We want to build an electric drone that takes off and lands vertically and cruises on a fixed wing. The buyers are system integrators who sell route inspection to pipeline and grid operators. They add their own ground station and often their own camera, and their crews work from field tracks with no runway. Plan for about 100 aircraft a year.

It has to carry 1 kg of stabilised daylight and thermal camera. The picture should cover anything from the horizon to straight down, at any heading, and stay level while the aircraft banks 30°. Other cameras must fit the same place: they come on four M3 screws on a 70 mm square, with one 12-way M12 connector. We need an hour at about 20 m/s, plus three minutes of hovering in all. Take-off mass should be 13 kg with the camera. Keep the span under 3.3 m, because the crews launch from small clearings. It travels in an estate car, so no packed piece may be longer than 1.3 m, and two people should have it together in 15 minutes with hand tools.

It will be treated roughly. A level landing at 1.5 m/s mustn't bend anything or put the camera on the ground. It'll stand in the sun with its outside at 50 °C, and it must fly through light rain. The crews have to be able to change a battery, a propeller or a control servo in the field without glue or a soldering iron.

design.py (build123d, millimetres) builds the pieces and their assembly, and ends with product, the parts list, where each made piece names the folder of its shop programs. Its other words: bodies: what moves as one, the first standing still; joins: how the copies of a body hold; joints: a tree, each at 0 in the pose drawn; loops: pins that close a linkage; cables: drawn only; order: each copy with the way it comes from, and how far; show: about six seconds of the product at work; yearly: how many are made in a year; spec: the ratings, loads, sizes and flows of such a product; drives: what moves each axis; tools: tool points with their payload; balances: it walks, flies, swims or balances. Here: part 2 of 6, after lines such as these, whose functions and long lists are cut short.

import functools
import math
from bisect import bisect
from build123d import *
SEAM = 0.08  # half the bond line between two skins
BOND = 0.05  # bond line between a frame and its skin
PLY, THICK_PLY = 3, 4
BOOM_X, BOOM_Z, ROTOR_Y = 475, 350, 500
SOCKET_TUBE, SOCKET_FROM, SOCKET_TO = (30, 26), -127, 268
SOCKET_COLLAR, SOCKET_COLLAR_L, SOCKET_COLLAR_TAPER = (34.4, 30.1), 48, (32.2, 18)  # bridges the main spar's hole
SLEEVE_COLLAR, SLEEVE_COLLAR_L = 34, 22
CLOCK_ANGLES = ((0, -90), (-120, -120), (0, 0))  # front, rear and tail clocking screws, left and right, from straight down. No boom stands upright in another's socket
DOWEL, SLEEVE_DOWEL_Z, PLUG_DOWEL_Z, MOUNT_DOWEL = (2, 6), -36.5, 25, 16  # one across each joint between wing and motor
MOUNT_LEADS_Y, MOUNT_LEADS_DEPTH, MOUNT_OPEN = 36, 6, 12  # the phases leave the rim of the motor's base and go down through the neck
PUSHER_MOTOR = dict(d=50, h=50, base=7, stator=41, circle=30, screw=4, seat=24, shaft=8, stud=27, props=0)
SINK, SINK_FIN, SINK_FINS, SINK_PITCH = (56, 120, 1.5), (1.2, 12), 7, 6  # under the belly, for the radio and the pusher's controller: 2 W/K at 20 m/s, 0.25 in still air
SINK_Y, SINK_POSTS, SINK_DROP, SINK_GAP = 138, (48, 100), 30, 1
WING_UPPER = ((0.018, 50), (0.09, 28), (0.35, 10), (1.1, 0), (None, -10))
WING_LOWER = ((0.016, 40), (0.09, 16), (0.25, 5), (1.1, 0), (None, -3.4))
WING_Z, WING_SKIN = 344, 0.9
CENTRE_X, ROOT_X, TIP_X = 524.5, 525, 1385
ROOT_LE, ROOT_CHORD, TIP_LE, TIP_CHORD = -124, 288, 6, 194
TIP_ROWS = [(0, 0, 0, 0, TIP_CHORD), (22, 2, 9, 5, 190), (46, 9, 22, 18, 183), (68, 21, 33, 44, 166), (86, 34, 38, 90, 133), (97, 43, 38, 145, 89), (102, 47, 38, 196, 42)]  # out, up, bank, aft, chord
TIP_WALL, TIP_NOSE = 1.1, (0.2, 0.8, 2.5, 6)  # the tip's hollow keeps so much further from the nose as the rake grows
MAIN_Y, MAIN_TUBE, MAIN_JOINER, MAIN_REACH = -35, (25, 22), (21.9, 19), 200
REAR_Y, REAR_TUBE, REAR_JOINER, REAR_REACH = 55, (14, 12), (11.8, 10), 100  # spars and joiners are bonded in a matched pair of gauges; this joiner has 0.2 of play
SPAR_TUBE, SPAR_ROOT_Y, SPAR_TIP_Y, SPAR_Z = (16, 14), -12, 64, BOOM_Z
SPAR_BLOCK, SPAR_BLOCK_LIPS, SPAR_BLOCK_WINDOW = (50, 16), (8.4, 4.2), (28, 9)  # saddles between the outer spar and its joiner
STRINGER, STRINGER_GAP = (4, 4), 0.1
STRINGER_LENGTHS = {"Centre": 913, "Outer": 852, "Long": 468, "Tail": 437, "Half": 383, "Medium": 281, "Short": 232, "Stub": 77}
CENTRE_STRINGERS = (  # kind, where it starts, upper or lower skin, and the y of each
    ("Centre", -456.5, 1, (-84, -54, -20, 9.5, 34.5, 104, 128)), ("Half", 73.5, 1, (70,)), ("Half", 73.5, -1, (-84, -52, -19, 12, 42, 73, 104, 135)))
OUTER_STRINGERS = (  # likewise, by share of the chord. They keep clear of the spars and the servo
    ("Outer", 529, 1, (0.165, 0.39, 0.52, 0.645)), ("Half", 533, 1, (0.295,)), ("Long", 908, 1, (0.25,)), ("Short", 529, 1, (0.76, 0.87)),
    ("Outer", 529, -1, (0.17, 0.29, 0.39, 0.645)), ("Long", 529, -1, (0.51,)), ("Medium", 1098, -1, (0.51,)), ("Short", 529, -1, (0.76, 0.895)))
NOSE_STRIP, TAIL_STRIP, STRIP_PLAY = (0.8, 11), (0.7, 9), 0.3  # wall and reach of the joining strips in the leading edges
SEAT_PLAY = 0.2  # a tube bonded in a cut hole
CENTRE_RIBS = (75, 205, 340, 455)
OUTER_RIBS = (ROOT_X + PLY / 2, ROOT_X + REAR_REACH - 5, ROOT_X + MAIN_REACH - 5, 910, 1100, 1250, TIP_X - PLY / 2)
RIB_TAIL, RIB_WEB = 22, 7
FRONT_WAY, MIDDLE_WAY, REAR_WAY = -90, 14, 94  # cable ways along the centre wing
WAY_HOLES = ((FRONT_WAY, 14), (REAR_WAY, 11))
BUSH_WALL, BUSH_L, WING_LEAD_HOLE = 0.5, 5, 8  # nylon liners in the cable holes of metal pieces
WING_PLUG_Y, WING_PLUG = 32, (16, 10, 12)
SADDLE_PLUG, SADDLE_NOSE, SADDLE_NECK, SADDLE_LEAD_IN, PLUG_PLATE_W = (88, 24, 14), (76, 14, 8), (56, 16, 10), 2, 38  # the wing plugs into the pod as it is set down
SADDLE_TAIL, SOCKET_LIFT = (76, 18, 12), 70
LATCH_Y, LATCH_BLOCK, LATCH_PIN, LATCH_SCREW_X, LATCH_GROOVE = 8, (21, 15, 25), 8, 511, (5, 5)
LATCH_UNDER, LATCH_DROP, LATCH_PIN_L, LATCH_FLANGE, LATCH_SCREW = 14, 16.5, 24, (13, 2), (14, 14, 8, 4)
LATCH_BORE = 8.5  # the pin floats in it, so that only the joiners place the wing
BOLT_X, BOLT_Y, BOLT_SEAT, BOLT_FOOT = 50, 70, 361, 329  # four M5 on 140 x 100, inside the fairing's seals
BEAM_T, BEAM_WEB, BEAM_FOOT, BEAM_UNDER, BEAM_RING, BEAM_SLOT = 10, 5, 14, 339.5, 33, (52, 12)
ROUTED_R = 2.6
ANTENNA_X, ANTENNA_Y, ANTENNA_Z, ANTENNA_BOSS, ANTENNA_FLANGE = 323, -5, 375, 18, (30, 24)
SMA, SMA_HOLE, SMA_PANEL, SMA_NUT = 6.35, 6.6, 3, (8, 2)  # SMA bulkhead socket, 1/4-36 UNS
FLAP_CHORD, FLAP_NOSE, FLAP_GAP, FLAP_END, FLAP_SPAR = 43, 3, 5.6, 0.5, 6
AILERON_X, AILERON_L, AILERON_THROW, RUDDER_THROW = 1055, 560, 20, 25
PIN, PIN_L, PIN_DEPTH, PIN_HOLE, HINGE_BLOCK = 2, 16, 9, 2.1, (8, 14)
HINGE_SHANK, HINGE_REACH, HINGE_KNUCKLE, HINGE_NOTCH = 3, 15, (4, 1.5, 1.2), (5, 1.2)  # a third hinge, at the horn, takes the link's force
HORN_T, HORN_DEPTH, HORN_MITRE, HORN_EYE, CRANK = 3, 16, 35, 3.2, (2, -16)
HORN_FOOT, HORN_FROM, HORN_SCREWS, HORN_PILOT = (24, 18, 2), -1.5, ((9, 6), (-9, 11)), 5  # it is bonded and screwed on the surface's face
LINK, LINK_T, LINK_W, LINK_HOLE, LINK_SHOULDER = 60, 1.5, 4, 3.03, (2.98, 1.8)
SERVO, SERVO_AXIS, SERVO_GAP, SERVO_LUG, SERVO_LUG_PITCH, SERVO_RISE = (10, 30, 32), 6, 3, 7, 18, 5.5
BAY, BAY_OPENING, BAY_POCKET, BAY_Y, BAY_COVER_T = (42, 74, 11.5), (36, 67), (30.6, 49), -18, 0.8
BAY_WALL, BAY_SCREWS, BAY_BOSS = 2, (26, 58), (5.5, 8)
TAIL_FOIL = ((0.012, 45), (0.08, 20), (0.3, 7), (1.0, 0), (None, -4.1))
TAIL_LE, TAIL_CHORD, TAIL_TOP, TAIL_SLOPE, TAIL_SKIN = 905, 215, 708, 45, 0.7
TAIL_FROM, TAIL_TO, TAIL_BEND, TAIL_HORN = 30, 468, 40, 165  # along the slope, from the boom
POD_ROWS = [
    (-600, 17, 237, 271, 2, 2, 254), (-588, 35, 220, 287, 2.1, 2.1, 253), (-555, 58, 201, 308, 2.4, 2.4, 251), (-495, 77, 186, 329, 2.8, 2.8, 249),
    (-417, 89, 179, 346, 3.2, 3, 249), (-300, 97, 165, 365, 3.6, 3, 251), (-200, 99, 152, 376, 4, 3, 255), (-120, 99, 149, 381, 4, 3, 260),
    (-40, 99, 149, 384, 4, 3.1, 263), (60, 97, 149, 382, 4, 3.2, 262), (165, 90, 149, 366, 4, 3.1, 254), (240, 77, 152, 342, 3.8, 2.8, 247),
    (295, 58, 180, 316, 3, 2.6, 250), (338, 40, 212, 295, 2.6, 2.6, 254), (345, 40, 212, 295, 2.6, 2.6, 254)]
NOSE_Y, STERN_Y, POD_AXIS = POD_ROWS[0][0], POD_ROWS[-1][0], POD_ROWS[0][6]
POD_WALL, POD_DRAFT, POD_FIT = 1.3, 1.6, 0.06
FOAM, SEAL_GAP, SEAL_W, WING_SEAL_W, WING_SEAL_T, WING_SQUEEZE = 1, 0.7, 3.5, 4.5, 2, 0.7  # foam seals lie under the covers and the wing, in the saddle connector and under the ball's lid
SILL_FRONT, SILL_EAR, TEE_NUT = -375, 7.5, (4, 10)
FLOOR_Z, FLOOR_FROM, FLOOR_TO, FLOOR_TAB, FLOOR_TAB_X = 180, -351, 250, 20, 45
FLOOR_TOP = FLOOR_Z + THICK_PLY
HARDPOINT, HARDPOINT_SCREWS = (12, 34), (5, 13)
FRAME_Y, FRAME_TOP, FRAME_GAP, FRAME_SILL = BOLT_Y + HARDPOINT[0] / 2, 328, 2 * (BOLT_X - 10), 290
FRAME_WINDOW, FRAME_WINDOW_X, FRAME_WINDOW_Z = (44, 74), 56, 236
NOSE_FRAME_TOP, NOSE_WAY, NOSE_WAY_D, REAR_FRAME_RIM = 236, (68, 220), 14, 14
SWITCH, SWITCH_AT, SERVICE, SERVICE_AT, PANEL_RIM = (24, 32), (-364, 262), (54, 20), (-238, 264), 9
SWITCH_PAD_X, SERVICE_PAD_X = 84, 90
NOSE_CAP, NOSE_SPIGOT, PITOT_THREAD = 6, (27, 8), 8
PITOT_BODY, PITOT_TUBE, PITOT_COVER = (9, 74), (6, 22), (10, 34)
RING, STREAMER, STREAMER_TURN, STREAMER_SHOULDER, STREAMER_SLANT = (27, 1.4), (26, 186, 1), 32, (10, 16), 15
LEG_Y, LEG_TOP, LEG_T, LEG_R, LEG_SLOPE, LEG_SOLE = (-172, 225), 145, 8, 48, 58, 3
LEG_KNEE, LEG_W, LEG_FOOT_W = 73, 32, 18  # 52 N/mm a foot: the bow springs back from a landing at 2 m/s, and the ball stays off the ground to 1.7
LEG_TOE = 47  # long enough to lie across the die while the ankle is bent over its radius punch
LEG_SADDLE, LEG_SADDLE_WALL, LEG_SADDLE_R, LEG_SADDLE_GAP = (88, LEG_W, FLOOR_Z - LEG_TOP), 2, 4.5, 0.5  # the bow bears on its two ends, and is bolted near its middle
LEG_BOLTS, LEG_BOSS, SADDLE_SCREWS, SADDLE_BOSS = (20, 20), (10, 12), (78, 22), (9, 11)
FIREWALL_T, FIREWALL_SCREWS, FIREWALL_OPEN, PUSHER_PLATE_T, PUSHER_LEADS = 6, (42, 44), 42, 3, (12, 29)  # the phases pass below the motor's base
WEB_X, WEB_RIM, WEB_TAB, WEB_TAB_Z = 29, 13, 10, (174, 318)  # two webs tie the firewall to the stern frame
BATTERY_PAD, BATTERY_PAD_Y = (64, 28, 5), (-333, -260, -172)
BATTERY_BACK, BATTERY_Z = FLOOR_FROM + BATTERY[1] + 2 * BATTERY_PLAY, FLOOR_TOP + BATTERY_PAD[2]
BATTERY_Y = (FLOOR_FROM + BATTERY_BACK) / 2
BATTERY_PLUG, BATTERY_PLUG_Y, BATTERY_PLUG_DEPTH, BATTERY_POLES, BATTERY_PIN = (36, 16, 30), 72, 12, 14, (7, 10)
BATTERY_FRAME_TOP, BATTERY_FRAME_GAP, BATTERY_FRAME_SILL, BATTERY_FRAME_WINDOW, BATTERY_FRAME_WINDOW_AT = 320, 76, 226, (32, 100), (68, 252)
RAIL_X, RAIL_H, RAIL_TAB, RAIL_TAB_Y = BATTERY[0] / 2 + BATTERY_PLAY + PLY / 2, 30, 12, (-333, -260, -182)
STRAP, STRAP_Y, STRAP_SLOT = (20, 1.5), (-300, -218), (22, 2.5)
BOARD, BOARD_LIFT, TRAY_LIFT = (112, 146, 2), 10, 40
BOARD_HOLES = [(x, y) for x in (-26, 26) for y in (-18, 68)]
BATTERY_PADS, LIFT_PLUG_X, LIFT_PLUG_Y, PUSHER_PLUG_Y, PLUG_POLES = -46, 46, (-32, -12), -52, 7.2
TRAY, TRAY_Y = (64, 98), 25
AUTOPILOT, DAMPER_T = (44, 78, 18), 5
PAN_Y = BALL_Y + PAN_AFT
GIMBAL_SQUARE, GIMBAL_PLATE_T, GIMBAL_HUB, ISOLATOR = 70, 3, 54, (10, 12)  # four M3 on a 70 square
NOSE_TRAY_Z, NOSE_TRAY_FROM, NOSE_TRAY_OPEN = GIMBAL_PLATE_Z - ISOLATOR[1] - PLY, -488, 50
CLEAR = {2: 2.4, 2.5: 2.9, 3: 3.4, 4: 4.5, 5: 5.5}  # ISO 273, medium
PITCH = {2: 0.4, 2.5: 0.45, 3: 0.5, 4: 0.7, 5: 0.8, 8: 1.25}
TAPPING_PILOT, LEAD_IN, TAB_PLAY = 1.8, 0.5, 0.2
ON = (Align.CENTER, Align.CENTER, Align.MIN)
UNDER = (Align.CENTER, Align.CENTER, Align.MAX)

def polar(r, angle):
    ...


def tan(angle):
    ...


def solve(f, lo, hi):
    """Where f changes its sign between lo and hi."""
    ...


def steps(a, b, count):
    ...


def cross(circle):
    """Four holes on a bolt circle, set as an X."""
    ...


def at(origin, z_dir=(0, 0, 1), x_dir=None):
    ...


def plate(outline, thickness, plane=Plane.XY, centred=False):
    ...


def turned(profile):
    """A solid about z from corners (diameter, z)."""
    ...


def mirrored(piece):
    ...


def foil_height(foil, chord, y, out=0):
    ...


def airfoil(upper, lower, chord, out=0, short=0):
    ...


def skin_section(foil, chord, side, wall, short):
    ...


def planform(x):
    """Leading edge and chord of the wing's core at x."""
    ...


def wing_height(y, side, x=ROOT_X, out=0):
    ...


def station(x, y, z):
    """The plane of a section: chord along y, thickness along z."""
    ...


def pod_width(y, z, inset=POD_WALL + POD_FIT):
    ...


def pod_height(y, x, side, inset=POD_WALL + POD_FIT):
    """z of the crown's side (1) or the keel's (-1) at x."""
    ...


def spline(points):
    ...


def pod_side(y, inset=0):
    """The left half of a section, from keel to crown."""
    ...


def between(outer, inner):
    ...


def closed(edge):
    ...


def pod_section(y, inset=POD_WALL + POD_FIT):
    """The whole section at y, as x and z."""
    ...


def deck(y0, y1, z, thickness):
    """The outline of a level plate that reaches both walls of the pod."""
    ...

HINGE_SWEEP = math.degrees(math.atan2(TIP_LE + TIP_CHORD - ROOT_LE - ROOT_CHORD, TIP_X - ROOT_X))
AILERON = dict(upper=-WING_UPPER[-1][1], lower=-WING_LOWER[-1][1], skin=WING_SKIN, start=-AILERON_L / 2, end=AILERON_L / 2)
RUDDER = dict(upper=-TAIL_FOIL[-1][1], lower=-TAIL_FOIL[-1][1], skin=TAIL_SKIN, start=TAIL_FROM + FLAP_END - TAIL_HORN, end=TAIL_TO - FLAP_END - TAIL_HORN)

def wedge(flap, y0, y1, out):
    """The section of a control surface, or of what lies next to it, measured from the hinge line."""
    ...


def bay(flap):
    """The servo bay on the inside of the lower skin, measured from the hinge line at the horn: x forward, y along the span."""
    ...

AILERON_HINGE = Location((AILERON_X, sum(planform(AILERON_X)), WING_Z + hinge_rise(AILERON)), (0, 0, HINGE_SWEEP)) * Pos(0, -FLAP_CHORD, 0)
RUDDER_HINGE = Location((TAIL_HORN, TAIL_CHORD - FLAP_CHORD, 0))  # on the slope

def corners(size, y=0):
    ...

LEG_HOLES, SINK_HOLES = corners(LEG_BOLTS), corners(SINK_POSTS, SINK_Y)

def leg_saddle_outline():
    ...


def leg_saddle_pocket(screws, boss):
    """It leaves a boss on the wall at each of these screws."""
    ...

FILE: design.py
def make_leg_saddle():
    """A deep frame between the floor and a leg bow. It takes the bow's moment across, so that only the load reaches the floor."""
    high = LEG_SADDLE[2]
    with BuildPart() as saddle_block:
        add(plate(leg_saddle_outline(), high))
        extrude(leg_saddle_pocket(LEG_BOLTS, LEG_BOSS[0]), amount=high - SADDLE_BOSS[1], dir=(0, 0, 1), mode=Mode.SUBTRACT)
        with BuildSketch(Plane.XY.offset(LEG_BOSS[1])):
            add(leg_saddle_pocket(SADDLE_SCREWS, SADDLE_BOSS[0]))
        extrude(amount=high, mode=Mode.SUBTRACT)
        for screws, d in ((LEG_BOLTS, 5), (SADDLE_SCREWS, 4)):
            with Locations(corners(screws)):
                Hole(d / 2)
    return saddle_block.part


def end_frame(y, front):
    with BuildSketch() as outline:
        add(pod_section(y))
        with Locations((0, FLOOR_Z + THICK_PLY / 2)):
            Rectangle(2 * FLOOR_TAB + TAB_PLAY, THICK_PLY + TAB_PLAY, mode=Mode.SUBTRACT)
        if front:  # it stops the battery
            split(bisect_by=Plane.XZ.offset(-NOSE_FRAME_TOP), keep=Keep.TOP)
            with Locations((0, FLOOR_TOP + RAIL_H - RAIL_TAB / 2)), GridLocations(2 * RAIL_X, 0, 2, 1):
                Rectangle(PLY + TAB_PLAY, RAIL_TAB + TAB_PLAY, mode=Mode.SUBTRACT)
            with Locations((0, NOSE_WAY[1])), GridLocations(2 * NOSE_WAY[0], 0, 2, 1):
                Circle(NOSE_WAY_D / 2, mode=Mode.SUBTRACT)
        else:
            with Locations([(x, z) for x in (WEB_X, -WEB_X) for z in WEB_TAB_Z]):
                Rectangle(PLY + TAB_PLAY, WEB_TAB + TAB_PLAY, mode=Mode.SUBTRACT)
            with Locations((0, POD_AXIS)):
                Ellipse(pod_width(y, POD_AXIS) - REAR_FRAME_RIM, POD_AXIS - FLOOR_TOP - 8, mode=Mode.SUBTRACT)
    return plate(outline.sketch, PLY, Plane.XZ, True)


def make_nose_frame():
    return end_frame(FLOOR_FROM - PLY, True)


def make_stern_frame():
    return end_frame(FLOOR_TO + PLY, False)


HARDPOINT_Z = [BOLT_FOOT - HARDPOINT[1] + z for z in HARDPOINT_SCREWS]


def standing_frame(y, top, sill, gap):
    """A frame that stands on the floor by two tabs, open from its sill up."""
    with BuildSketch() as outline:
        add(pod_section(y))
        with Locations((0, (FLOOR_TOP + top) / 2)):
            Rectangle(300, top - FLOOR_TOP, mode=Mode.INTERSECT)
        with Locations([(x, FLOOR_Z + THICK_PLY / 2) for x in (FLOOR_TAB_X, -FLOOR_TAB_X)]):
            Rectangle(FLOOR_TAB, THICK_PLY)
        with Locations((0, sill)):
            RectangleRounded(gap, 200, 8, align=(Align.CENTER, Align.MIN), mode=Mode.SUBTRACT)
    return outline.sketch


def wing_frame(y):
    with BuildSketch() as outline:
        add(standing_frame(y, FRAME_TOP, FRAME_SILL, FRAME_GAP))
        with Locations((0, FRAME_WINDOW_Z)), GridLocations(FRAME_WINDOW_X, 0, 3, 1):
            RectangleRounded(*FRAME_WINDOW, 10, mode=Mode.SUBTRACT)
        with Locations([(x, z) for x in (BOLT_X, -BOLT_X) for z in HARDPOINT_Z]):
            Circle(CLEAR[3] / 2, mode=Mode.SUBTRACT)
    return plate(outline.sketch, THICK_PLY, Plane.XZ, True)


def make_front_wing_frame():
    return wing_frame(-FRAME_Y - THICK_PLY)


def make_rear_wing_frame():
    return wing_frame(FRAME_Y + THICK_PLY)


def make_battery_frame():
    x, z = BATTERY_FRAME_WINDOW_AT
    with BuildSketch() as outline:
        add(standing_frame(BATTERY_BACK, BATTERY_FRAME_TOP, BATTERY_FRAME_SILL, BATTERY_FRAME_GAP))
        with Locations((x, z), (-x, z)):
            RectangleRounded(*BATTERY_FRAME_WINDOW, 14, mode=Mode.SUBTRACT)
    return plate(outline.sketch, PLY, Plane.XZ, True)


def make_battery_rail():
    """A side of the battery's bay. The straps pass under it, above the floor."""
    with BuildSketch() as outline:
        with Locations((BATTERY_Y, 0)):
            Rectangle(BATTERY_BACK - FLOOR_FROM, RAIL_H, align=(Align.CENTER, Align.MIN))
        with Locations([(y, 0) for y in RAIL_TAB_Y]):
            Rectangle(RAIL_TAB, THICK_PLY, align=(Align.CENTER, Align.MAX))
        with Locations((FLOOR_FROM, RAIL_H)):
            Rectangle(PLY, RAIL_TAB, align=Align.MAX)
        with Locations([(y, 0) for y in STRAP_Y]):
            Rectangle(*STRAP_SLOT, align=(Align.CENTER, Align.MIN), mode=Mode.SUBTRACT)
    return plate(outline.sketch, PLY, Plane.YZ, True)


BOLT_THREAD = 11


def make_hardpoint():
    with BuildPart() as block:
        Box(HARDPOINT[0], HARDPOINT[0], HARDPOINT[1], align=ON)
        with Locations((0, 0, HARDPOINT[1])):
            Hole(5 / 2, BOLT_THREAD)
            Hole((5 - PITCH[5]) / 2, BOLT_THREAD + 3 * PITCH[5] - 1.2)
        with Locations([at((0, 0, z), (0, 1, 0)) for z in HARDPOINT_SCREWS]):
            Hole(3 / 2)
    return block.part


GIMBAL_POSTS = [(x * GIMBAL_SQUARE / 2, y * GIMBAL_SQUARE / 2) for x in (1, -1) for y in (1, -1)]


def make_nose_tray():
    with BuildSketch() as outline:
        add(deck(NOSE_TRAY_FROM, FLOOR_FROM - PLY, NOSE_TRAY_Z, PLY))
        with Locations((0, PAN_Y)):
            Circle(NOSE_TRAY_OPEN / 2, mode=Mode.SUBTRACT)
            with Locations(GIMBAL_POSTS):
                Circle(TEE_NUT[0] / 2, mode=Mode.SUBTRACT)
    return plate(outline.sketch, PLY)


def make_avionics_tray():
    with BuildSketch() as outline:
        with Locations((0, TRAY_Y)):
            RectangleRounded(*TRAY, 5)
        with Locations(BOARD_HOLES):
            Circle(CLEAR[3] / 2, mode=Mode.SUBTRACT)
    return plate(outline.sketch, PLY)


def make_socket_plate():
    with BuildSketch() as outline:
        with Locations((0, TRAY_Y)):
            RectangleRounded(*TRAY, 5)
            RectangleRounded(TRAY[0] - 24, TRAY[1] - 16, 8, mode=Mode.SUBTRACT)
        with Locations((0, MIDDLE_WAY)):
            RectangleRounded(SADDLE_PLUG[0] + 4, SADDLE_PLUG[1] + 10, 5)
            Rectangle(SADDLE_TAIL[0] + TAB_PLAY, SADDLE_TAIL[1] + TAB_PLAY, mode=Mode.SUBTRACT)
        with Locations(BOARD_HOLES):
            Circle(CLEAR[3] / 2, mode=Mode.SUBTRACT)
    return plate(outline.sketch, PLY)


def make_saddle_gasket():
    with BuildSketch() as outline:
        RectangleRounded(*SADDLE_PLUG[:2], 1)
        RectangleRounded(SADDLE_NOSE[0] + 1, SADDLE_NOSE[1] + 1, 1, mode=Mode.SUBTRACT)
    return plate(outline.sketch, FOAM)


def make_damper():
    with BuildSketch() as outline:
        RectangleRounded(*AUTOPILOT[:2], 4)
        RectangleRounded(AUTOPILOT[0] - 20, AUTOPILOT[1] - 24, 4, mode=Mode.SUBTRACT)
    return plate(outline.sketch, DAMPER_T)


def make_battery_pad():
    with BuildSketch() as outline:
        RectangleRounded(*BATTERY_PAD[:2], 6)
    return plate(outline.sketch, BATTERY_PAD[2])


def make_power_board():
    with BuildSketch() as outline:
        Rectangle(*BOARD[:2])
        with Locations(BOARD_HOLES):
            Circle(3.2 / 2, mode=Mode.SUBTRACT)
        with Locations((0, BATTERY_PADS)), GridLocations(BATTERY_POLES, 0, 2, 1):
            Circle(4.4 / 2, mode=Mode.SUBTRACT)  # the battery plug's leads are soldered in
    return plate(outline.sketch, BOARD[2])


def make_firewall():
    with BuildSketch() as outline:
        add(pod_section(STERN_Y, POD_WALL + 3 * POD_FIT))
        with Locations((0, POD_AXIS)):
            Circle(FIREWALL_OPEN / 2, mode=Mode.SUBTRACT)
            with Locations((0, -PUSHER_LEADS[1] / 2)):
                SlotCenterToCenter(PUSHER_LEADS[1], PUSHER_LEADS[0], rotation=90, mode=Mode.SUBTRACT)
            with GridLocations(*FIREWALL_SCREWS, 2, 2):
                Circle(TEE_NUT[0] / 2, mode=Mode.SUBTRACT)
            Rectangle(2 * WEB_X + PLY + TAB_PLAY, 2 * WEB_TAB + TAB_PLAY, mode=Mode.SUBTRACT)  # the webs' tabs sit in its ends
    return plate(outline.sketch, FIREWALL_T, Plane.XZ, True)


def make_stern_web():
    front, back = FLOOR_TO + PLY, STERN_Y - FIREWALL_T
    top, bottom = ([(y, pod_height(y, WEB_X + PLY / 2, side, POD_WALL + 2 * POD_FIT)) for y in steps(front, back, 8)] for side in (1, -1))
    with BuildSketch() as outline:
        add(Face(between(spline(top), spline(bottom))))
        with BuildSketch(mode=Mode.SUBTRACT) as window:
            Polygon(*[(y, z + WEB_RIM) for y, z in (bottom[1], bottom[-2])], *[(y, z - WEB_RIM) for y, z in (top[-2], top[1])], align=None)
            fillet(window.vertices(), 10)
        with Locations([(front - PLY / 2, z) for z in WEB_TAB_Z]):
            Rectangle(PLY, WEB_TAB)
        with Locations((back, POD_AXIS)):
            Rectangle(FIREWALL_T - TAB_PLAY, 2 * WEB_TAB, align=(Align.MIN, Align.CENTER))
    return plate(outline.sketch, PLY, Plane.YZ, True)


def sink_section():
    """The corners of the heat sink's section, as x and z. Radio and controller lie on z = 0."""
    half, base, (thick, high) = SINK[0] / 2, -SINK[2], SINK_FIN
    fins = [SINK_PITCH * (k - (SINK_FINS - 1) / 2) for k in range(SINK_FINS)]
    return [(half, base), (half, 0), (-half, 0), (-half, base), *((x + u * thick / 2, base - v * high) for x in fins for u, v in ((-1, 0), (-1, 1), (1, 1), (1, 0)))]


def make_heat_sink():
    with BuildPart() as sink:
        with BuildSketch(Plane.XZ):
            Polygon(*sink_section(), align=None)
        extrude(amount=SINK[1] / 2, both=True)
        with GridLocations(*SINK_POSTS, 2, 2):
            Hole(CLEAR[3] / 2)
    return sink.part


def make_pusher_plate():
    with BuildSketch() as outline:
        add(pod_section(STERN_Y, POD_WALL + 1))
        with Locations((0, POD_AXIS)):
            Circle(MOUNT_OPEN / 2, mode=Mode.SUBTRACT)
            with Locations(cross(PUSHER_MOTOR["circle"])):
                Circle(CLEAR[4] / 2, mode=Mode.SUBTRACT)
            with GridLocations(*FIREWALL_SCREWS, 2, 2):
                Circle(CLEAR[3] / 2, mode=Mode.SUBTRACT)
            with Locations((0, -PUSHER_LEADS[1])):
                Circle(PUSHER_LEADS[0] / 2, mode=Mode.SUBTRACT)
    return plate(outline.sketch, PUSHER_PLATE_T, Plane.XZ, True)


def panel_pad(place, size, back):
    """A flat seat bonded inside the wall, for a unit that looks out through it."""
    y, z = place
    length, height = size[0] + 2 * PANEL_RIM, size[1] + PANEL_RIM
    with BuildPart() as pad:
        add(Solid.make_loft([closed(pod_side(v, POD_WALL + 2 * BOND)) for v in steps(y - length, y + length, 4)]))
        with BuildSketch(station(back, y, z)):
            RectangleRounded(length, height, 4)
            RectangleRounded(size[0] + 0.6, size[1] + 0.6, ROUTED_R + 0.7, mode=Mode.SUBTRACT)
        extrude(amount=20, mode=Mode.INTERSECT)
        with BuildSketch(station(back, y, z)):
            with GridLocations(size[0] + PANEL_RIM, 0, 2, 1):
                Circle(TAPPING_PILOT / 2)
        extrude(amount=20, mode=Mode.SUBTRACT)
    return pad.part


def make_switch_pad():
    return panel_pad(SWITCH_AT, SWITCH, SWITCH_PAD_X)


def make_service_pad():
    return panel_pad(SERVICE_AT, SERVICE, SERVICE_PAD_X)


NOSE_D = 2 * POD_ROWS[0][1]
NOSE_PROFILE = [(PITOT_BODY[0] + 3, NOSE_CAP), (NOSE_D - 10, NOSE_CAP - 2), (NOSE_D, 0.6), (NOSE_D, 2 * POD_FIT), (NOSE_SPIGOT[0], 2 * POD_FIT), (NOSE_SPIGOT[0], -NOSE_SPIGOT[1])]


def make_nose_plug():
    return turned([(PITOT_THREAD, NOSE_CAP), *NOSE_PROFILE, (PITOT_THREAD, -NOSE_SPIGOT[1])])


COVER_EYE, COVER_EYE_Z, COVER_CHAMFER = 4, PITOT_COVER[1] - 5, 1.5


def make_pitot_cover():
    d, length = PITOT_COVER
    with BuildPart() as cover:
        Cylinder(d / 2, length, align=ON)
        chamfer(cover.edges().group_by(Axis.Z)[-1], COVER_CHAMFER)
        Cylinder(PITOT_TUBE[0] / 2, PITOT_TUBE[1] + 1, align=ON, mode=Mode.SUBTRACT)
        with Locations(at((0, 0, COVER_EYE_Z), (1, 0, 0))):
            Hole(COVER_EYE / 2)
    return cover.part


STREAMER_EYE, STREAMER_HEAD = 3, 7


def make_streamer():
    """Its head narrows to the eye, and its end is cut on the slant."""
    half, neck, shoulder, end = STREAMER[0] / 2, STREAMER_SHOULDER[0] / 2, STREAMER_HEAD - STREAMER_SHOULDER[1], STREAMER_HEAD - STREAMER[1]
    with BuildSketch() as outline:
        Polygon((neck, STREAMER_HEAD), (-neck, STREAMER_HEAD), (-half, shoulder), (-half, end - STREAMER_SLANT / 2), (half, end + STREAMER_SLANT / 2), (half, shoulder), align=None)
        fillet(outline.vertices(), 2)
        Circle(STREAMER_EYE / 2, mode=Mode.SUBTRACT)
    return plate(outline.sketch, STREAMER[2], Plane.XZ, True)


LEG_MID = [(0, LEG_TOP - LEG_T / 2), (LEG_KNEE, LEG_TOP - LEG_T / 2), (LEG_KNEE + (LEG_TOP - LEG_T - LEG_SOLE) / tan(LEG_SLOPE), LEG_SOLE + LEG_T / 2)]
LEG_END = LEG_MID[2][0] + LEG_TOE
LEG_TAPER = (14, 140)  # from the knee, where the leg narrows
LEG_CORNER, BUMPER_X, BUMPER_HOLE = 5, LEG_END - 12, 4


def make_leg_bow():
    """A left and a right leg in one strip."""
    with BuildPart() as leg:
        with BuildSketch(Plane.XZ):
            with BuildLine():
                FilletPolyline(*LEG_MID, (LEG_END, LEG_MID[2][1]), radius=LEG_R + LEG_T / 2)
            trace(line_width=LEG_T)
        extrude(amount=LEG_W / 2, both=True)
        c, s = polar(1, LEG_SLOPE)
        with BuildSketch(Plane((LEG_KNEE, 0, LEG_MID[1][1]), (c, 0, -s), (s, 0, c))):
            Polygon((LEG_TAPER[0], LEG_W / 2), (LEG_TAPER[1], LEG_FOOT_W / 2), (250, LEG_FOOT_W / 2), (250, LEG_W), (LEG_TAPER[0], LEG_W), align=None)
            mirror(about=Plane.XZ)
        extrude(amount=LEG_TOE + LEG_T, both=True, mode=Mode.SUBTRACT)
        fillet(leg.edges().filter_by(Axis.Z).group_by(Axis.X)[-1], LEG_CORNER)
        with Locations([(x, y, LEG_TOP) for x, y in LEG_HOLES]):
            Hole(CLEAR[5] / 2, 2 * LEG_T)
        with Locations((BUMPER_X, 0, LEG_SOLE + LEG_T)):
            Hole(BUMPER_HOLE / 2, 2 * LEG_T)
        mirror(about=Plane.YZ)
    return leg.part


# ---------------------------------------------------------------- Wing

SKIN_SHORT = 2  # the skins end where the core is still a bond line thick


def wing_skin(side, x0, x1, tapered):
    foil = WING_UPPER if side > 0 else WING_LOWER
    ends = [(x, *planform(x if tapered else ROOT_X)) for x in (x0, x1)]
    with BuildPart() as skin:
        add(Solid.make_loft([station(x, le, WING_Z) * skin_section(foil, chord, side, WING_SKIN, SKIN_SHORT) for x, le, chord in ends], True))
        split(bisect_by=Plane.XY.offset(WING_Z + side * SEAM), keep=Keep.TOP if side > 0 else Keep.BOTTOM)
    return skin.part


def boom_notch(side, way):
    """Where the boom socket leaves a skin, toward the nose (-1) or the tail (1)."""
    r, edge = SOCKET_TUBE[0] / 2 + 0.4, ROOT_LE + (way > 0) * ROOT_CHORD
    widest = r if side > 0 else math.sqrt(r * r - (BOOM_Z - WING_Z + 1.2) ** 2)
    widths = [r * math.sin(a) for a in steps(math.asin(3 / r), math.asin(widest / r), 5 if side > 0 or way > 0 else 1)]
    points = [(w, solve(lambda y: wing_height(y, side) - BOOM_Z - side * math.sqrt(max(r * r - w * w, 0)), MAIN_Y - 25 * (side < 0), edge)) for w in widths]
    with BuildSketch() as notch:
        with BuildLine():
            for s in (1, -1):
                Spline([(s * w, y) for w, y in points])
            ThreePointArc(points[0], (0, points[0][1] - way * 2.6), (-points[0][0], points[0][1]))
            Polyline(points[-1], (r, edge + way * 14), (-r, edge + way * 14), (-points[-1][0], points[-1][1]))
        make_face()
    return notch.sketch


def centre_openings(side):
    with BuildSketch() as sketch:
        for way in (1, -1):
            notch = boom_notch(side, way)
            with Locations((BOOM_X, 0), (-BOOM_X, 0)):
                add(notch)
        with GridLocations(2 * BOLT_X, 2 * BOLT_Y, 2, 2):
            RectangleRounded(BEAM_T + 3, BEAM_FOOT + 4, ROUTED_R)
        if side > 0:
            with Locations((ANTENNA_X, ANTENNA_Y), (-ANTENNA_X, ANTENNA_Y)):
                Circle(ANTENNA_BOSS / 2 + 0.4)
        else:
            with Locations((0, MIDDLE_WAY)):
                RectangleRounded(SADDLE_PLUG[0] + 8, SADDLE_PLUG[1] + 8, 6)
            with Locations((LATCH_SCREW_X, LATCH_Y), (-LATCH_SCREW_X, LATCH_Y)):
                Circle(5)
    return sketch.sketch


def routed(blank, openings, z):
    with BuildPart() as skin:
        add(blank)
        with BuildSketch(Plane.XY.offset(z)):
            add(openings)
        extrude(amount=40, both=True, mode=Mode.SUBTRACT)
    return skin.part


def make_centre_upper_skin():
    return routed(wing_skin(1, -CENTRE_X, CENTRE_X, False), centre_openings(1), WING_Z)


def make_centre_lower_skin():
    return routed(wing_skin(-1, -CENTRE_X, CENTRE_X, False), centre_openings(-1), WING_Z)


def bay_opening(hinge, flap):
    """The servo opening of a lower skin, seen square to the chord."""
    middle = (hinge * bay(flap) * Pos(0, BAY_Y, -flap["skin"] / 2)).position
    with BuildSketch() as sketch:
        with Locations(Location((middle.X, middle.Y), hinge.orientation.Z)):
            RectangleRounded(BAY_OPENING[1], BAY_OPENING[0], 4)
    return sketch.sketch


def outer_openings(side):
    with BuildSketch() as sketch:
        with Locations(Location((AILERON_HINGE.position.X, AILERON_HINGE.position.Y), HINGE_SWEEP) * Pos(0, -FLAP_GAP)):
            RectangleRounded(AILERON_L + 2 * FLAP_END + 1, FLAP_CHORD + 25, ROUTED_R, align=(Align.CENTER, Align.MIN))
        if side < 0:
            add(bay_opening(AILERON_HINGE, AILERON))
    return sketch.sketch


@functools.cache
def make_left_upper_skin():
    return routed(wing_skin(1, ROOT_X, TIP_X - SEAM, True), outer_openings(1), WING_Z)


@functools.cache
def make_left_lower_skin():
    return routed(wing_skin(-1, ROOT_X, TIP_X - SEAM, True), outer_openings(-1), WING_Z)


def make_right_upper_skin():
    return mirrored(make_left_upper_skin())


def make_right_lower_skin():
    return mirrored(make_left_lower_skin())

def nose_band(upper, lower, chord, out, wall, reach):
    """The nose of a section as a band of that wall, from the leading edge back to its reach."""
    with BuildSketch() as band:
        add(Face(airfoil(upper, lower, chord, out, chord / 4)))
        add(Face(airfoil(upper, lower, chord, out - wall, chord / 3)), mode=Mode.SUBTRACT)
        Rectangle(2 * reach, chord, mode=Mode.INTERSECT)
    return band.face()


def nose_recess(upper, lower, chord, strip):
    """What a rib leaves free for the joining strip."""
    return nose_band(upper, lower, chord, 1, 1 + BOND + strip[0] + STRIP_PLAY, strip[1] + 1)


CENTRE_STRIP_L, OUTER_STRIP_L = 2 * CENTRE_RIBS[-1] + PLY, 858
LEADING_EDGE = Location(((ROOT_X + TIP_X) / 2, (ROOT_LE + TIP_LE) / 2, WING_Z), math.degrees(math.atan2(TIP_LE - ROOT_LE, TIP_X - ROOT_X)))  # the left one's middle; x runs along it


def make_centre_nose_strip():
    return plate(nose_band(WING_UPPER, WING_LOWER, ROOT_CHORD, -BOND, *NOSE_STRIP), CENTRE_STRIP_L, Plane.YZ, True)


@functools.cache
def make_left_nose_strip():
    wall, reach = NOSE_STRIP
    ends = [(x, *planform(x)) for x in (ROOT_X, TIP_X)]
    with BuildPart() as strip:
        add(Solid.make_loft([LEADING_EDGE.inverse() * station(x, le, WING_Z).location * nose_band(WING_UPPER, WING_LOWER, chord, -BOND, wall, reach + 2).outer_wire() for x, le, chord in ends], True))
        Box(OUTER_STRIP_L, 2 * reach, ROOT_CHORD, mode=Mode.INTERSECT)
    return strip.part


def make_right_nose_strip():
    return mirrored(make_left_nose_strip())


def stringer_seat(point, x, side):
    """Where a stringer meets its skin at x: its own x runs along it, and z out through the skin. point gives its line, or one further aft."""
    along = point(x + 1, 0) - point(x, 0)
    return at(point(x, 0), along.cross(point(x, 0.5) - point(x, -0.5)) * side, along)


def centre_seat(y, side, x):
    return stringer_seat(lambda u, aft: Vector(u, y + aft, wing_height(y + aft, side, out=-STRINGER_GAP)), x, side)


def outer_seat(share, side, x):
    def point(u, aft):
        le, chord = planform(u)
        y = le + share * chord + aft
        return Vector(u, y, wing_height(y, side, u, -STRINGER_GAP))

    return stringer_seat(point, x, side)


def tail_seat(y, side, x):
    return stringer_seat(lambda u, aft: Vector(u, y + aft, side * foil_height(TAIL_FOIL, TAIL_CHORD, y + aft, -STRINGER_GAP)), x, side)


def crosses(kind, start, x):
    return start - PLY < x < start + STRINGER_LENGTHS[kind] + PLY


def stringer_notches(runs, seat, x):
    """What a rib at x leaves free for the stringers that pass it."""
    with BuildSketch() as notches:
        for plane in (Plane(seat(line, side, x)) for kind, start, side, lines in runs if crosses(kind, start, x) for line in lines):
            with Locations(Location((plane.origin.Y, plane.origin.Z), math.degrees(math.atan2(-plane.z_dir.Y, plane.z_dir.Z)))):
                Rectangle((STRINGER[0] + PLY * plane.x_dir.Y) / plane.x_dir.X + TAB_PLAY, 2 * STRINGER[1] + TAB_PLAY)
    return notches.sketch


@functools.cache
def stringer(kind):
    with BuildPart() as strip:
        Box(STRINGER_LENGTHS[kind], *STRINGER, align=UNDER)
    return strip.part


def make_centre_stringer():
    return stringer("Centre")


def make_outer_stringer():
    return stringer("Outer")


def make_long_stringer():
    return stringer("Long")


def make_tail_stringer():
    return stringer("Tail")


def make_half_stringer():
    return stringer("Half")


def make_medium_stringer():
    return stringer("Medium")


def make_short_stringer():
    return stringer("Short")


def make_stub_stringer():
    return stringer("Stub")


def rib(x, holes, ways, short=RIB_TAIL, notches=None):
    """A wing rib that fits the core at x. holes: (y, z, diameter); ways: the y of each lightening hole. Where stringers pass, the nose strip does too."""
    le, chord = planform(x)
    recess = nose_recess(WING_UPPER, WING_LOWER, chord, NOSE_STRIP)
    with BuildSketch() as outline:
        with Locations((le, WING_Z)):
            add(Face(airfoil(WING_UPPER, WING_LOWER, chord, -BOND, short)))
            if notches:
                add(recess, mode=Mode.SUBTRACT)
        if notches:
            add(notches, mode=Mode.SUBTRACT)
        for y in ways:
            top, bottom = wing_height(y, 1, x), wing_height(y, -1, x)
            holes = [*holes, (y, (top + bottom) / 2, round(top - bottom - 2 * RIB_WEB))]
        for y, z, d in holes:
            with Locations((y, z)):
                Circle(d / 2, mode=Mode.SUBTRACT)
    return outline.sketch


CENTRE_SEATS = [(MAIN_Y, BOOM_Z, MAIN_TUBE[0] + SEAT_PLAY), (REAR_Y, BOOM_Z, REAR_TUBE[0] + SEAT_PLAY)]
CENTRE_WAYS = [(FRONT_WAY, BOOM_Z - 1.5, 13), (-66, BOOM_Z - 1, 20), (REAR_WAY, BOOM_Z - 1.6, 10.5)]


def make_centre_rib():
    notches = stringer_notches(CENTRE_STRINGERS, centre_seat, CENTRE_RIBS[0])
    with BuildSketch() as outline:
        add(rib(ROOT_X, [*CENTRE_SEATS, *CENTRE_WAYS], [], notches=notches))
        with Locations((MIDDLE_WAY, BOOM_Z)):
            SlotOverall(BEAM_SLOT[0] + 4, BEAM_SLOT[1] + 2, mode=Mode.SUBTRACT)
    return plate(outline.sketch, PLY, Plane.YZ, True)


def joint_rib(x, seats):
    """A rib at the wing joint, with the latch pin's hole and the connector's window."""
    with BuildSketch() as outline:
        add(rib(x, [*seats, (LATCH_Y, BOOM_Z, LATCH_PIN + SEAT_PLAY)], []))
        with Locations((WING_PLUG_Y, BOOM_Z)):
            Rectangle(WING_PLUG[0] + 0.2, WING_PLUG[1] + 0.2, mode=Mode.SUBTRACT)
    return plate(outline.sketch, PLY, Plane.YZ, True)


def make_end_rib():
    return joint_rib(ROOT_X, CENTRE_SEATS)


def spar_y(x):
    return SPAR_ROOT_Y + (SPAR_TIP_Y - SPAR_ROOT_Y) * (x - ROOT_X) / (TIP_X - ROOT_X)


def lead_y(x):
    return spar_y(x) + 40


def outer_rib(k):
    x = OUTER_RIBS[k]
    fit = x + PLY / 2
    seats = [(spar_y(x), SPAR_Z, SPAR_TUBE[0] + SEAT_PLAY + 0.25)]
    seats += [(MAIN_Y, BOOM_Z, MAIN_JOINER[0] + SEAT_PLAY)] * (x < ROOT_X + MAIN_REACH) + [(REAR_Y, BOOM_Z, REAR_JOINER[0] + SEAT_PLAY)] * (x < ROOT_X + REAR_REACH)
    if k == 0:
        return joint_rib(fit, seats)
    short = RIB_TAIL
    if abs(x - AILERON_X) < AILERON_L / 2:
        short = (FLAP_CHORD + FLAP_GAP + FLAP_SPAR) / polar(1, HINGE_SWEEP)[0] + PLY * tan(HINGE_SWEEP)
    ways = [lead_y(x) - 7 * (k == 1)] + [spar_y(x) - 28] * (x > ROOT_X + MAIN_REACH)
    notches = stringer_notches(OUTER_STRINGERS, outer_seat, x) if x < OUTER_RIBS[-1] else None
    return plate(rib(fit, seats, ways, short, notches), PLY, Plane.YZ, True)


def make_outer_rib_1():
    return outer_rib(0)


def make_outer_rib_2():
    return outer_rib(1)


def make_outer_rib_3():
    return outer_rib(2)


def make_outer_rib_4():
    return outer_rib(3)


def make_outer_rib_5():
    return outer_rib(4)


def make_outer_rib_6():
    return outer_rib(5)


def make_outer_rib_7():
    return outer_rib(6)


SPAR_WAY, SPAR_L = (TIP_X - ROOT_X, SPAR_TIP_Y - SPAR_ROOT_Y, 0), 865


def spar_block(x0):
    """A saddle that is bonded on the joiner and on the outer spar, and takes the wing's moment from one to the other. It lies about their level."""
    (length, thick), (front, back) = SPAR_BLOCK, SPAR_BLOCK_LIPS
    x1 = x0 + length
    with BuildPart() as block:
        with BuildSketch():
            Polygon((x0, MAIN_Y + front), (x1, MAIN_Y + front), (x1, spar_y(x1) - back), (x0, spar_y(x0) - back), align=None)
        extrude(amount=thick / 2, both=True)
        for y, way, d in ((MAIN_Y, (1, 0, 0), MAIN_JOINER[0]), (spar_y(x0), SPAR_WAY, SPAR_TUBE[0])):
            with Locations(at((x0, y, 0), way)):
                Cylinder((d + SEAT_PLAY) / 2, 3 * length, mode=Mode.SUBTRACT)
    return block.part


def make_inner_spar_block():
    return spar_block(OUTER_RIBS[0] + PLY / 2)


def make_outer_spar_block():
    x = OUTER_RIBS[2] - PLY / 2 - SPAR_BLOCK[0] / 2
    with BuildPart() as block:
        add(spar_block(x - SPAR_BLOCK[0] / 2))
        with BuildSketch():
            with Locations((x, (MAIN_Y + MAIN_JOINER[0] / 2 + spar_y(x) - SPAR_TUBE[0] / 2) / 2)):
                SlotOverall(*SPAR_BLOCK_WINDOW)
        extrude(amount=SPAR_BLOCK[1], both=True, mode=Mode.SUBTRACT)
    return block.part


def beam_outline():
    with BuildSketch() as outline:
        with Locations((0, BEAM_UNDER)):
            Rectangle(2 * BOLT_Y + BEAM_FOOT, BOLT_SEAT - BEAM_UNDER, align=(Align.CENTER, Align.MIN))
        with Locations((BOLT_Y, BOLT_FOOT), (-BOLT_Y, BOLT_FOOT)):
            Rectangle(BEAM_FOOT, BOLT_SEAT - BOLT_FOOT, align=(Align.CENTER, Align.MIN))
        with Locations((MAIN_Y, BOOM_Z)):
            Circle(BEAM_RING / 2)
        fillet([v for v in outline.vertices() if abs(v.X) < BOLT_Y and (abs(v.Y - BEAM_UNDER) < 0.01 or abs(v.Y - BOLT_SEAT) < 0.01)], 3.2)
        for y, z, d in CENTRE_SEATS:
            with Locations((y, z)):
                Circle((d - 0.05) / 2, mode=Mode.SUBTRACT)
        with Locations((MIDDLE_WAY, BOOM_Z)):
            SlotOverall(*BEAM_SLOT, mode=Mode.SUBTRACT)
    return outline.sketch


def beam_relief():
    """Between the feet, both faces are cut back to the web."""
    with BuildSketch() as relief:
        with Locations((0, BOOM_Z)):
            RectangleRounded(2 * BOLT_Y - BEAM_FOOT - 2, 2 * BEAM_RING + 10, 10)
    return relief.sketch


def make_wing_beam():
    with BuildPart() as beam:
        add(plate(beam_outline(), BEAM_T, Plane.YZ, True))
        with BuildSketch(Plane.YZ.offset(BEAM_WEB / 2), Plane.YZ.offset(-BEAM_T / 2)):
            add(beam_relief())
        extrude(amount=(BEAM_T - BEAM_WEB) / 2, mode=Mode.SUBTRACT)
        with Locations([(0, y, BOLT_SEAT) for y in (BOLT_Y, -BOLT_Y)]):
            Hole(CLEAR[5] / 2)
    return beam.part


def make_plug_plate():
    """It lies in the slots of both beams."""
    with BuildSketch() as outline:
        Rectangle(2 * BOLT_X + BEAM_T, PLUG_PLATE_W)
        Rectangle(SADDLE_NECK[0] + TAB_PLAY, SADDLE_NECK[1] + TAB_PLAY, mode=Mode.SUBTRACT)
    return plate(outline.sketch, PLY)


SOCKET_CROSS_HOLES = [(MAIN_Y, MAIN_TUBE[0] + 0.15), (REAR_Y, REAR_TUBE[0] + 0.15), (WING_PLUG_Y, WING_LEAD_HOLE)]

SOCKET_DOWEL = -SLEEVE_DOWEL_Z - SLEEVE_COLLAR_L  # from the end of a socket or a tail foot
SOCKET_DOWELS = [(y, (-side * polar(1, angle)[0], 0, way * polar(1, angle)[1]))
                 for y, way, angles in zip((SOCKET_FROM + SOCKET_DOWEL, SOCKET_TO - SOCKET_DOWEL), (-1, 1), CLOCK_ANGLES) for side, angle in zip((1, -1), angles)]


def make_boom_socket():
    """Its axis is y. The cable holes face -z, which is turned inboard on either side. Of each pair of dowel holes, the other side's fills with glue."""
    with BuildPart() as socket:
        with BuildSketch(Plane.XZ.offset(-SOCKET_FROM)):
            Circle(SOCKET_TUBE[0] / 2)
            Circle(SOCKET_TUBE[1] / 2, mode=Mode.SUBTRACT)
        extrude(amount=SOCKET_FROM - SOCKET_TO)
        for y, d in SOCKET_CROSS_HOLES:
            with Locations((0, y, 0)):
                Hole(d / 2)
        for y, d in WAY_HOLES:
            with Locations((0, y, 0)):
                Cylinder(d / 2, SOCKET_TUBE[0], align=UNDER, mode=Mode.SUBTRACT)
        with Locations([at((0, y, 0), way) for y, way in SOCKET_DOWELS]):
            Cylinder(PIN_HOLE / 2, SOCKET_TUBE[0], align=ON, mode=Mode.SUBTRACT)
    return socket.part


def make_socket_collar():
    (d, bore), half, (thin, taper) = SOCKET_COLLAR, SOCKET_COLLAR_L / 2, SOCKET_COLLAR_TAPER
    with BuildPart() as collar:
        add(turned([(bore, -half), (d - 2 * LEAD_IN, -half), (d, LEAD_IN - half), (d, half - taper), (thin, half), (bore + LEAD_IN, half), (bore, half - LEAD_IN / 2)]))
        with Locations(at((0, 0, 0), (1, 0, 0))):
            Hole(SOCKET_CROSS_HOLES[0][1] / 2)
    return collar.part


def make_latch_block():
    length, width, height = LATCH_BLOCK
    with BuildPart() as block:
        with Locations((0, 0, -LATCH_UNDER)):
            Box(length, width, height, align=ON)
        with Locations(at((0, 0, 0), (1, 0, 0))):
            Hole(LATCH_BORE / 2)
        Cylinder(4 / 2, height, align=UNDER, mode=Mode.SUBTRACT)
    return block.part


LATCH_GROOVE_Z = ROOT_X + PLY - LATCH_SCREW_X
LATCH_SHANK = LATCH_PIN - 0.1


def make_latch_pin():
    (flange, thick), (root, wide) = LATCH_FLANGE, LATCH_GROOVE
    near, far = LATCH_GROOVE_Z - wide / 2, LATCH_GROOVE_Z + wide / 2
    return turned([(0, -thick), (flange, -thick), (flange, 0), (LATCH_SHANK, 0), (LATCH_SHANK, near), (root, near), (root, far), (LATCH_SHANK, far),
                   (LATCH_SHANK, LATCH_PIN_L - 1), (LATCH_SHANK - 2, LATCH_PIN_L), (0, LATCH_PIN_L)])


def make_antenna_base():
    with BuildPart() as base:
        with BuildSketch(Plane((0, ANTENNA_Y, wing_height(ANTENNA_Y, 1) - 4))):
            SlotOverall(*ANTENNA_FLANGE)
        extrude(amount=8)
        with BuildSketch(station(0, ROOT_LE, WING_Z)):
            add(Face(airfoil(WING_UPPER, WING_LOWER, ROOT_CHORD, -BOND, RIB_TAIL)))
        extrude(amount=ANTENNA_FLANGE[0], both=True, mode=Mode.INTERSECT)
        with Locations((0, ANTENNA_Y, ANTENNA_Z)):
            Cylinder(ANTENNA_BOSS / 2, ANTENNA_Z - wing_height(ANTENNA_Y, 1) + 3, align=UNDER)
            Hole(SMA_HOLE / 2)
        with BuildSketch(Plane.XY.offset(ANTENNA_Z - SMA_PANEL)):
            with Locations((0, ANTENNA_Y)):
                RegularPolygon(4.15, 6, major_radius=False)
        extrude(amount=-15, mode=Mode.SUBTRACT)
    return base.part


def tip_section(row, out, short):
    reach, up, bank, aft, chord = row
    c, s = polar(1, bank)
    return Plane((TIP_X + reach, TIP_LE + aft, WING_Z + up), (0, 1, 0), (c, 0, s)) * airfoil(WING_UPPER, WING_LOWER, chord, out, short)


@functools.cache
def make_left_tip():
    with BuildPart() as tip:
        add(Solid.make_loft([tip_section(row, WING_SKIN, SKIN_SHORT) for row in TIP_ROWS]))
        room = [(2, 0, 1, 0.6, TIP_CHORD - 0.6), *((*row[:3], row[3] + more, row[4] - 1.5 * more) for row, more in zip(TIP_ROWS[1:], TIP_NOSE))]
        add(Solid.make_loft([tip_section(row, WING_SKIN - TIP_WALL, 12) for row in room]), mode=Mode.SUBTRACT)
        with Locations(at((TIP_X, SPAR_TIP_Y, SPAR_Z), (1, 0, 0))):
            Cylinder(SPAR_TUBE[0] / 2 + 0.5, 10, mode=Mode.SUBTRACT)
    return tip.part


def make_right_tip():
    return mirrored(make_left_tip())


# ---------------------------------------------------------------- Control surfaces, measured from the hinge line at the horn


def prism(corners, x0, x1):
    with BuildPart() as part:
        with BuildSketch(Plane.YZ.offset(x0)):
            Polygon(*corners, align=None)
        extrude(amount=x1 - x0)
    return part.part


def flap_section(flap):
    return wedge(flap, -FLAP_NOSE, FLAP_CHORD - SKIN_SHORT, flap["skin"])


def spar_section(flap):
    return wedge(flap, -FLAP_GAP - FLAP_SPAR, -FLAP_GAP, -BOND)


def horn_seat(flap):
    """On the surface's lower face, at the front of the horn's foot."""
    return Location((0, *wedge(flap, HORN_FROM, 0, flap["skin"])[0]), (flap["lower"], 0, 0))


def horn_pilots(flap, turns):
    return [turn * horn_seat(flap) * at((x, y, 0), (0, 0, -1)) for turn in turns for x, y in HORN_SCREWS]


AILERON_PILOTS = horn_pilots(AILERON, [Location()])
RUDDER_PILOTS = horn_pilots(RUDDER, [Location(), Rot(0, 180, 0)])  # the left one is the right one turned over; the spare pair is filled


def control_surface(flap, pilots):
    with BuildPart() as surface:
        add(prism(flap_section(flap), flap["start"], flap["end"]))
        with BuildSketch(Plane.XY.rotated((flap["lower"], 0, 0))):
            with Locations((0, HINGE_NOTCH[1] - FLAP_NOSE)):
                SlotCenterToCenter(2 * FLAP_NOSE, HINGE_NOTCH[0], rotation=90)
        extrude(amount=15, both=True, mode=Mode.SUBTRACT)
        with Locations(at((0, 0, 0), (0, -1, 0))):
            Hole(HINGE_SHANK / 2, HINGE_REACH + 0.5)
        with Locations(pilots):
            Hole(TAPPING_PILOT / 2, HORN_PILOT)
        with Locations(at((flap["start"], 0, 0), (-1, 0, 0)), at((flap["end"], 0, 0), (1, 0, 0))):
            Hole(PIN / 2, PIN_DEPTH)
    return surface.part


def make_aileron():
    return control_surface(AILERON, AILERON_PILOTS)


def make_ruddervator():
    return control_surface(RUDDER, RUDDER_PILOTS)


def flap_spar(flap):
    with BuildPart() as spar:
        add(prism(spar_section(flap), flap["start"] - FLAP_END, flap["end"] + FLAP_END))
        with Locations(at((0, -FLAP_GAP, 0), (0, 1, 0))):
            Hole(HINGE_SHANK / 2)
    return spar.part


def make_aileron_spar():
    return flap_spar(AILERON)


def make_ruddervator_spar():
    return flap_spar(RUDDER)


def make_hinge_block():
    with BuildPart() as block:
        add(prism(wedge(AILERON, -FLAP_GAP - FLAP_SPAR, HINGE_BLOCK[1], -2 * BOND), -HINGE_BLOCK[0] / 2, HINGE_BLOCK[0] / 2))
        with Locations(at((0, 0, 0), (1, 0, 0))):
            Hole(PIN_HOLE / 2)
    return block.part


def horn_section():
    """The corners of the horn's T, as x and z."""
    half = [(HORN_FOOT[0] / 2, 0), (HORN_FOOT[0] / 2, -HORN_FOOT[2]), (HORN_T / 2, -HORN_FOOT[2]), (HORN_T / 2, -HORN_DEPTH)]
    return [*half, *((-x, z) for x, z in half[::-1])]


def horn_eye(flap):
    return (horn_seat(flap).inverse() * Pos(HORN_T / 2, *CRANK)).position


def horn(flap):
    with BuildPart() as tee:
        with BuildSketch(Plane.XZ):
            Polygon(*horn_section(), align=None)
        extrude(amount=HORN_FOOT[1], dir=(0, 1, 0))
        split(bisect_by=Plane((0, HORN_FOOT[1], 0), z_dir=(0, *polar(1, -HORN_MITRE))), keep=Keep.BOTTOM)
        with Locations(HORN_SCREWS):
            Hole(CLEAR[2] / 2)
        with Locations(at(horn_eye(flap), (1, 0, 0))):
            Hole(2 / 2)
    return tee.part


def make_aileron_horn():
    return horn(AILERON)


def make_ruddervator_horn():
    return horn(RUDDER)


def make_link():
    with BuildSketch() as outline:
        Rectangle(LINK, LINK_W, align=(Align.MIN, Align.CENTER))
        with Locations((0, 0), (LINK, 0)):
            Circle(HORN_EYE + 0.3)
            Circle(LINK_HOLE / 2, mode=Mode.SUBTRACT)
    return plate(outline.sketch, LINK_T, Plane.YZ, True)


LUG_Y, LUG_Z = -SERVO_GAP - SERVO[2] - SERVO_LUG / 2, SERVO_RISE + 1


BAY_HOLES = [(x * BAY_SCREWS[0] / 2, BAY_Y + y * BAY_SCREWS[1] / 2) for x in (1, -1) for y in (1, -1)]


def make_servo_frame():
    with BuildPart() as frame:
        with Locations((0, BAY_Y, BOND)):
            Box(*BAY[:2], BAY_WALL, align=ON)
            fillet(frame.edges().filter_by(Axis.Z), 4)
            Box(BAY_POCKET[0] + 2 * BAY_WALL, BAY_POCKET[1] + 2 * BAY_WALL, BAY[2], align=ON)
        with Locations([(x, y, BOND) for x, y in BAY_HOLES]):
            Cylinder(BAY_BOSS[0] / 2, BAY_BOSS[1], align=ON)
            Hole(TAPPING_PILOT / 2)
        with Locations((0, BAY_Y, BOND)):
            Box(*BAY_POCKET, BAY[2], align=ON, mode=Mode.SUBTRACT)
        with Locations((0, LUG_Y - 0.3, LUG_Z)):
            Box(BAY_POCKET[0], SERVO_LUG + 0.2, BAY[2] + BOND - LUG_Z, align=ON)
            with GridLocations(SERVO_LUG_PITCH, 0, 2, 1), Locations((0, 0.3)):
                Hole(TAPPING_PILOT / 2)
        with Locations((0, LUG_Y, BOND + BAY_WALL)):
            Box(8, 2 * SERVO_LUG, BAY[2], align=ON, mode=Mode.SUBTRACT)  # the way out for the lead and its plug
    return frame.part


def make_servo_cover():
    with BuildSketch() as outline:
        with Locations((0, BAY_Y)):
            RectangleRounded(BAY_OPENING[0] - 0.8, BAY_OPENING[1] - 0.8, 3.8)
        with Locations((SERVO_AXIS - SERVO[1] / 2 + 0.5, 0)):
            Rectangle(16, HORN_T + 1.5, mode=Mode.SUBTRACT)
        with Locations(BAY_HOLES):
            Circle(CLEAR[2] / 2, mode=Mode.SUBTRACT)
    return plate(outline.sketch, BAY_COVER_T, Plane.YZ, True)


# ---------------------------------------------------------------- Tail, measured on the slope from the boom and the leading edge


def tail_skin(side):
    with BuildPart() as skin:
        with BuildSketch(Plane.YZ.offset(TAIL_FROM + SEAM)):
            add(Face(skin_section(TAIL_FOIL, TAIL_CHORD, side, TAIL_SKIN, FLAP_CHORD + FLAP_GAP)))
        extrude(amount=TAIL_TO - TAIL_FROM - 2 * SEAM)
        split(bisect_by=Plane.XY.offset(side * SEAM), keep=Keep.TOP if side > 0 else Keep.BOTTOM)
    return skin.part


def make_tail_outer_skin():
    return tail_skin(1)


def make_tail_right_skin():
    return routed(tail_skin(-1), bay_opening(RUDDER_HINGE, RUDDER), 0)


def make_tail_left_skin():
    return mirrored(make_tail_right_skin())


TAIL_STRIP_L = TAIL_TO - TAIL_FROM - 1


def make_tail_nose_strip():
    return plate(nose_band(TAIL_FOIL, TAIL_FOIL, TAIL_CHORD, -BOND, *TAIL_STRIP), TAIL_STRIP_L, Plane.YZ, True)
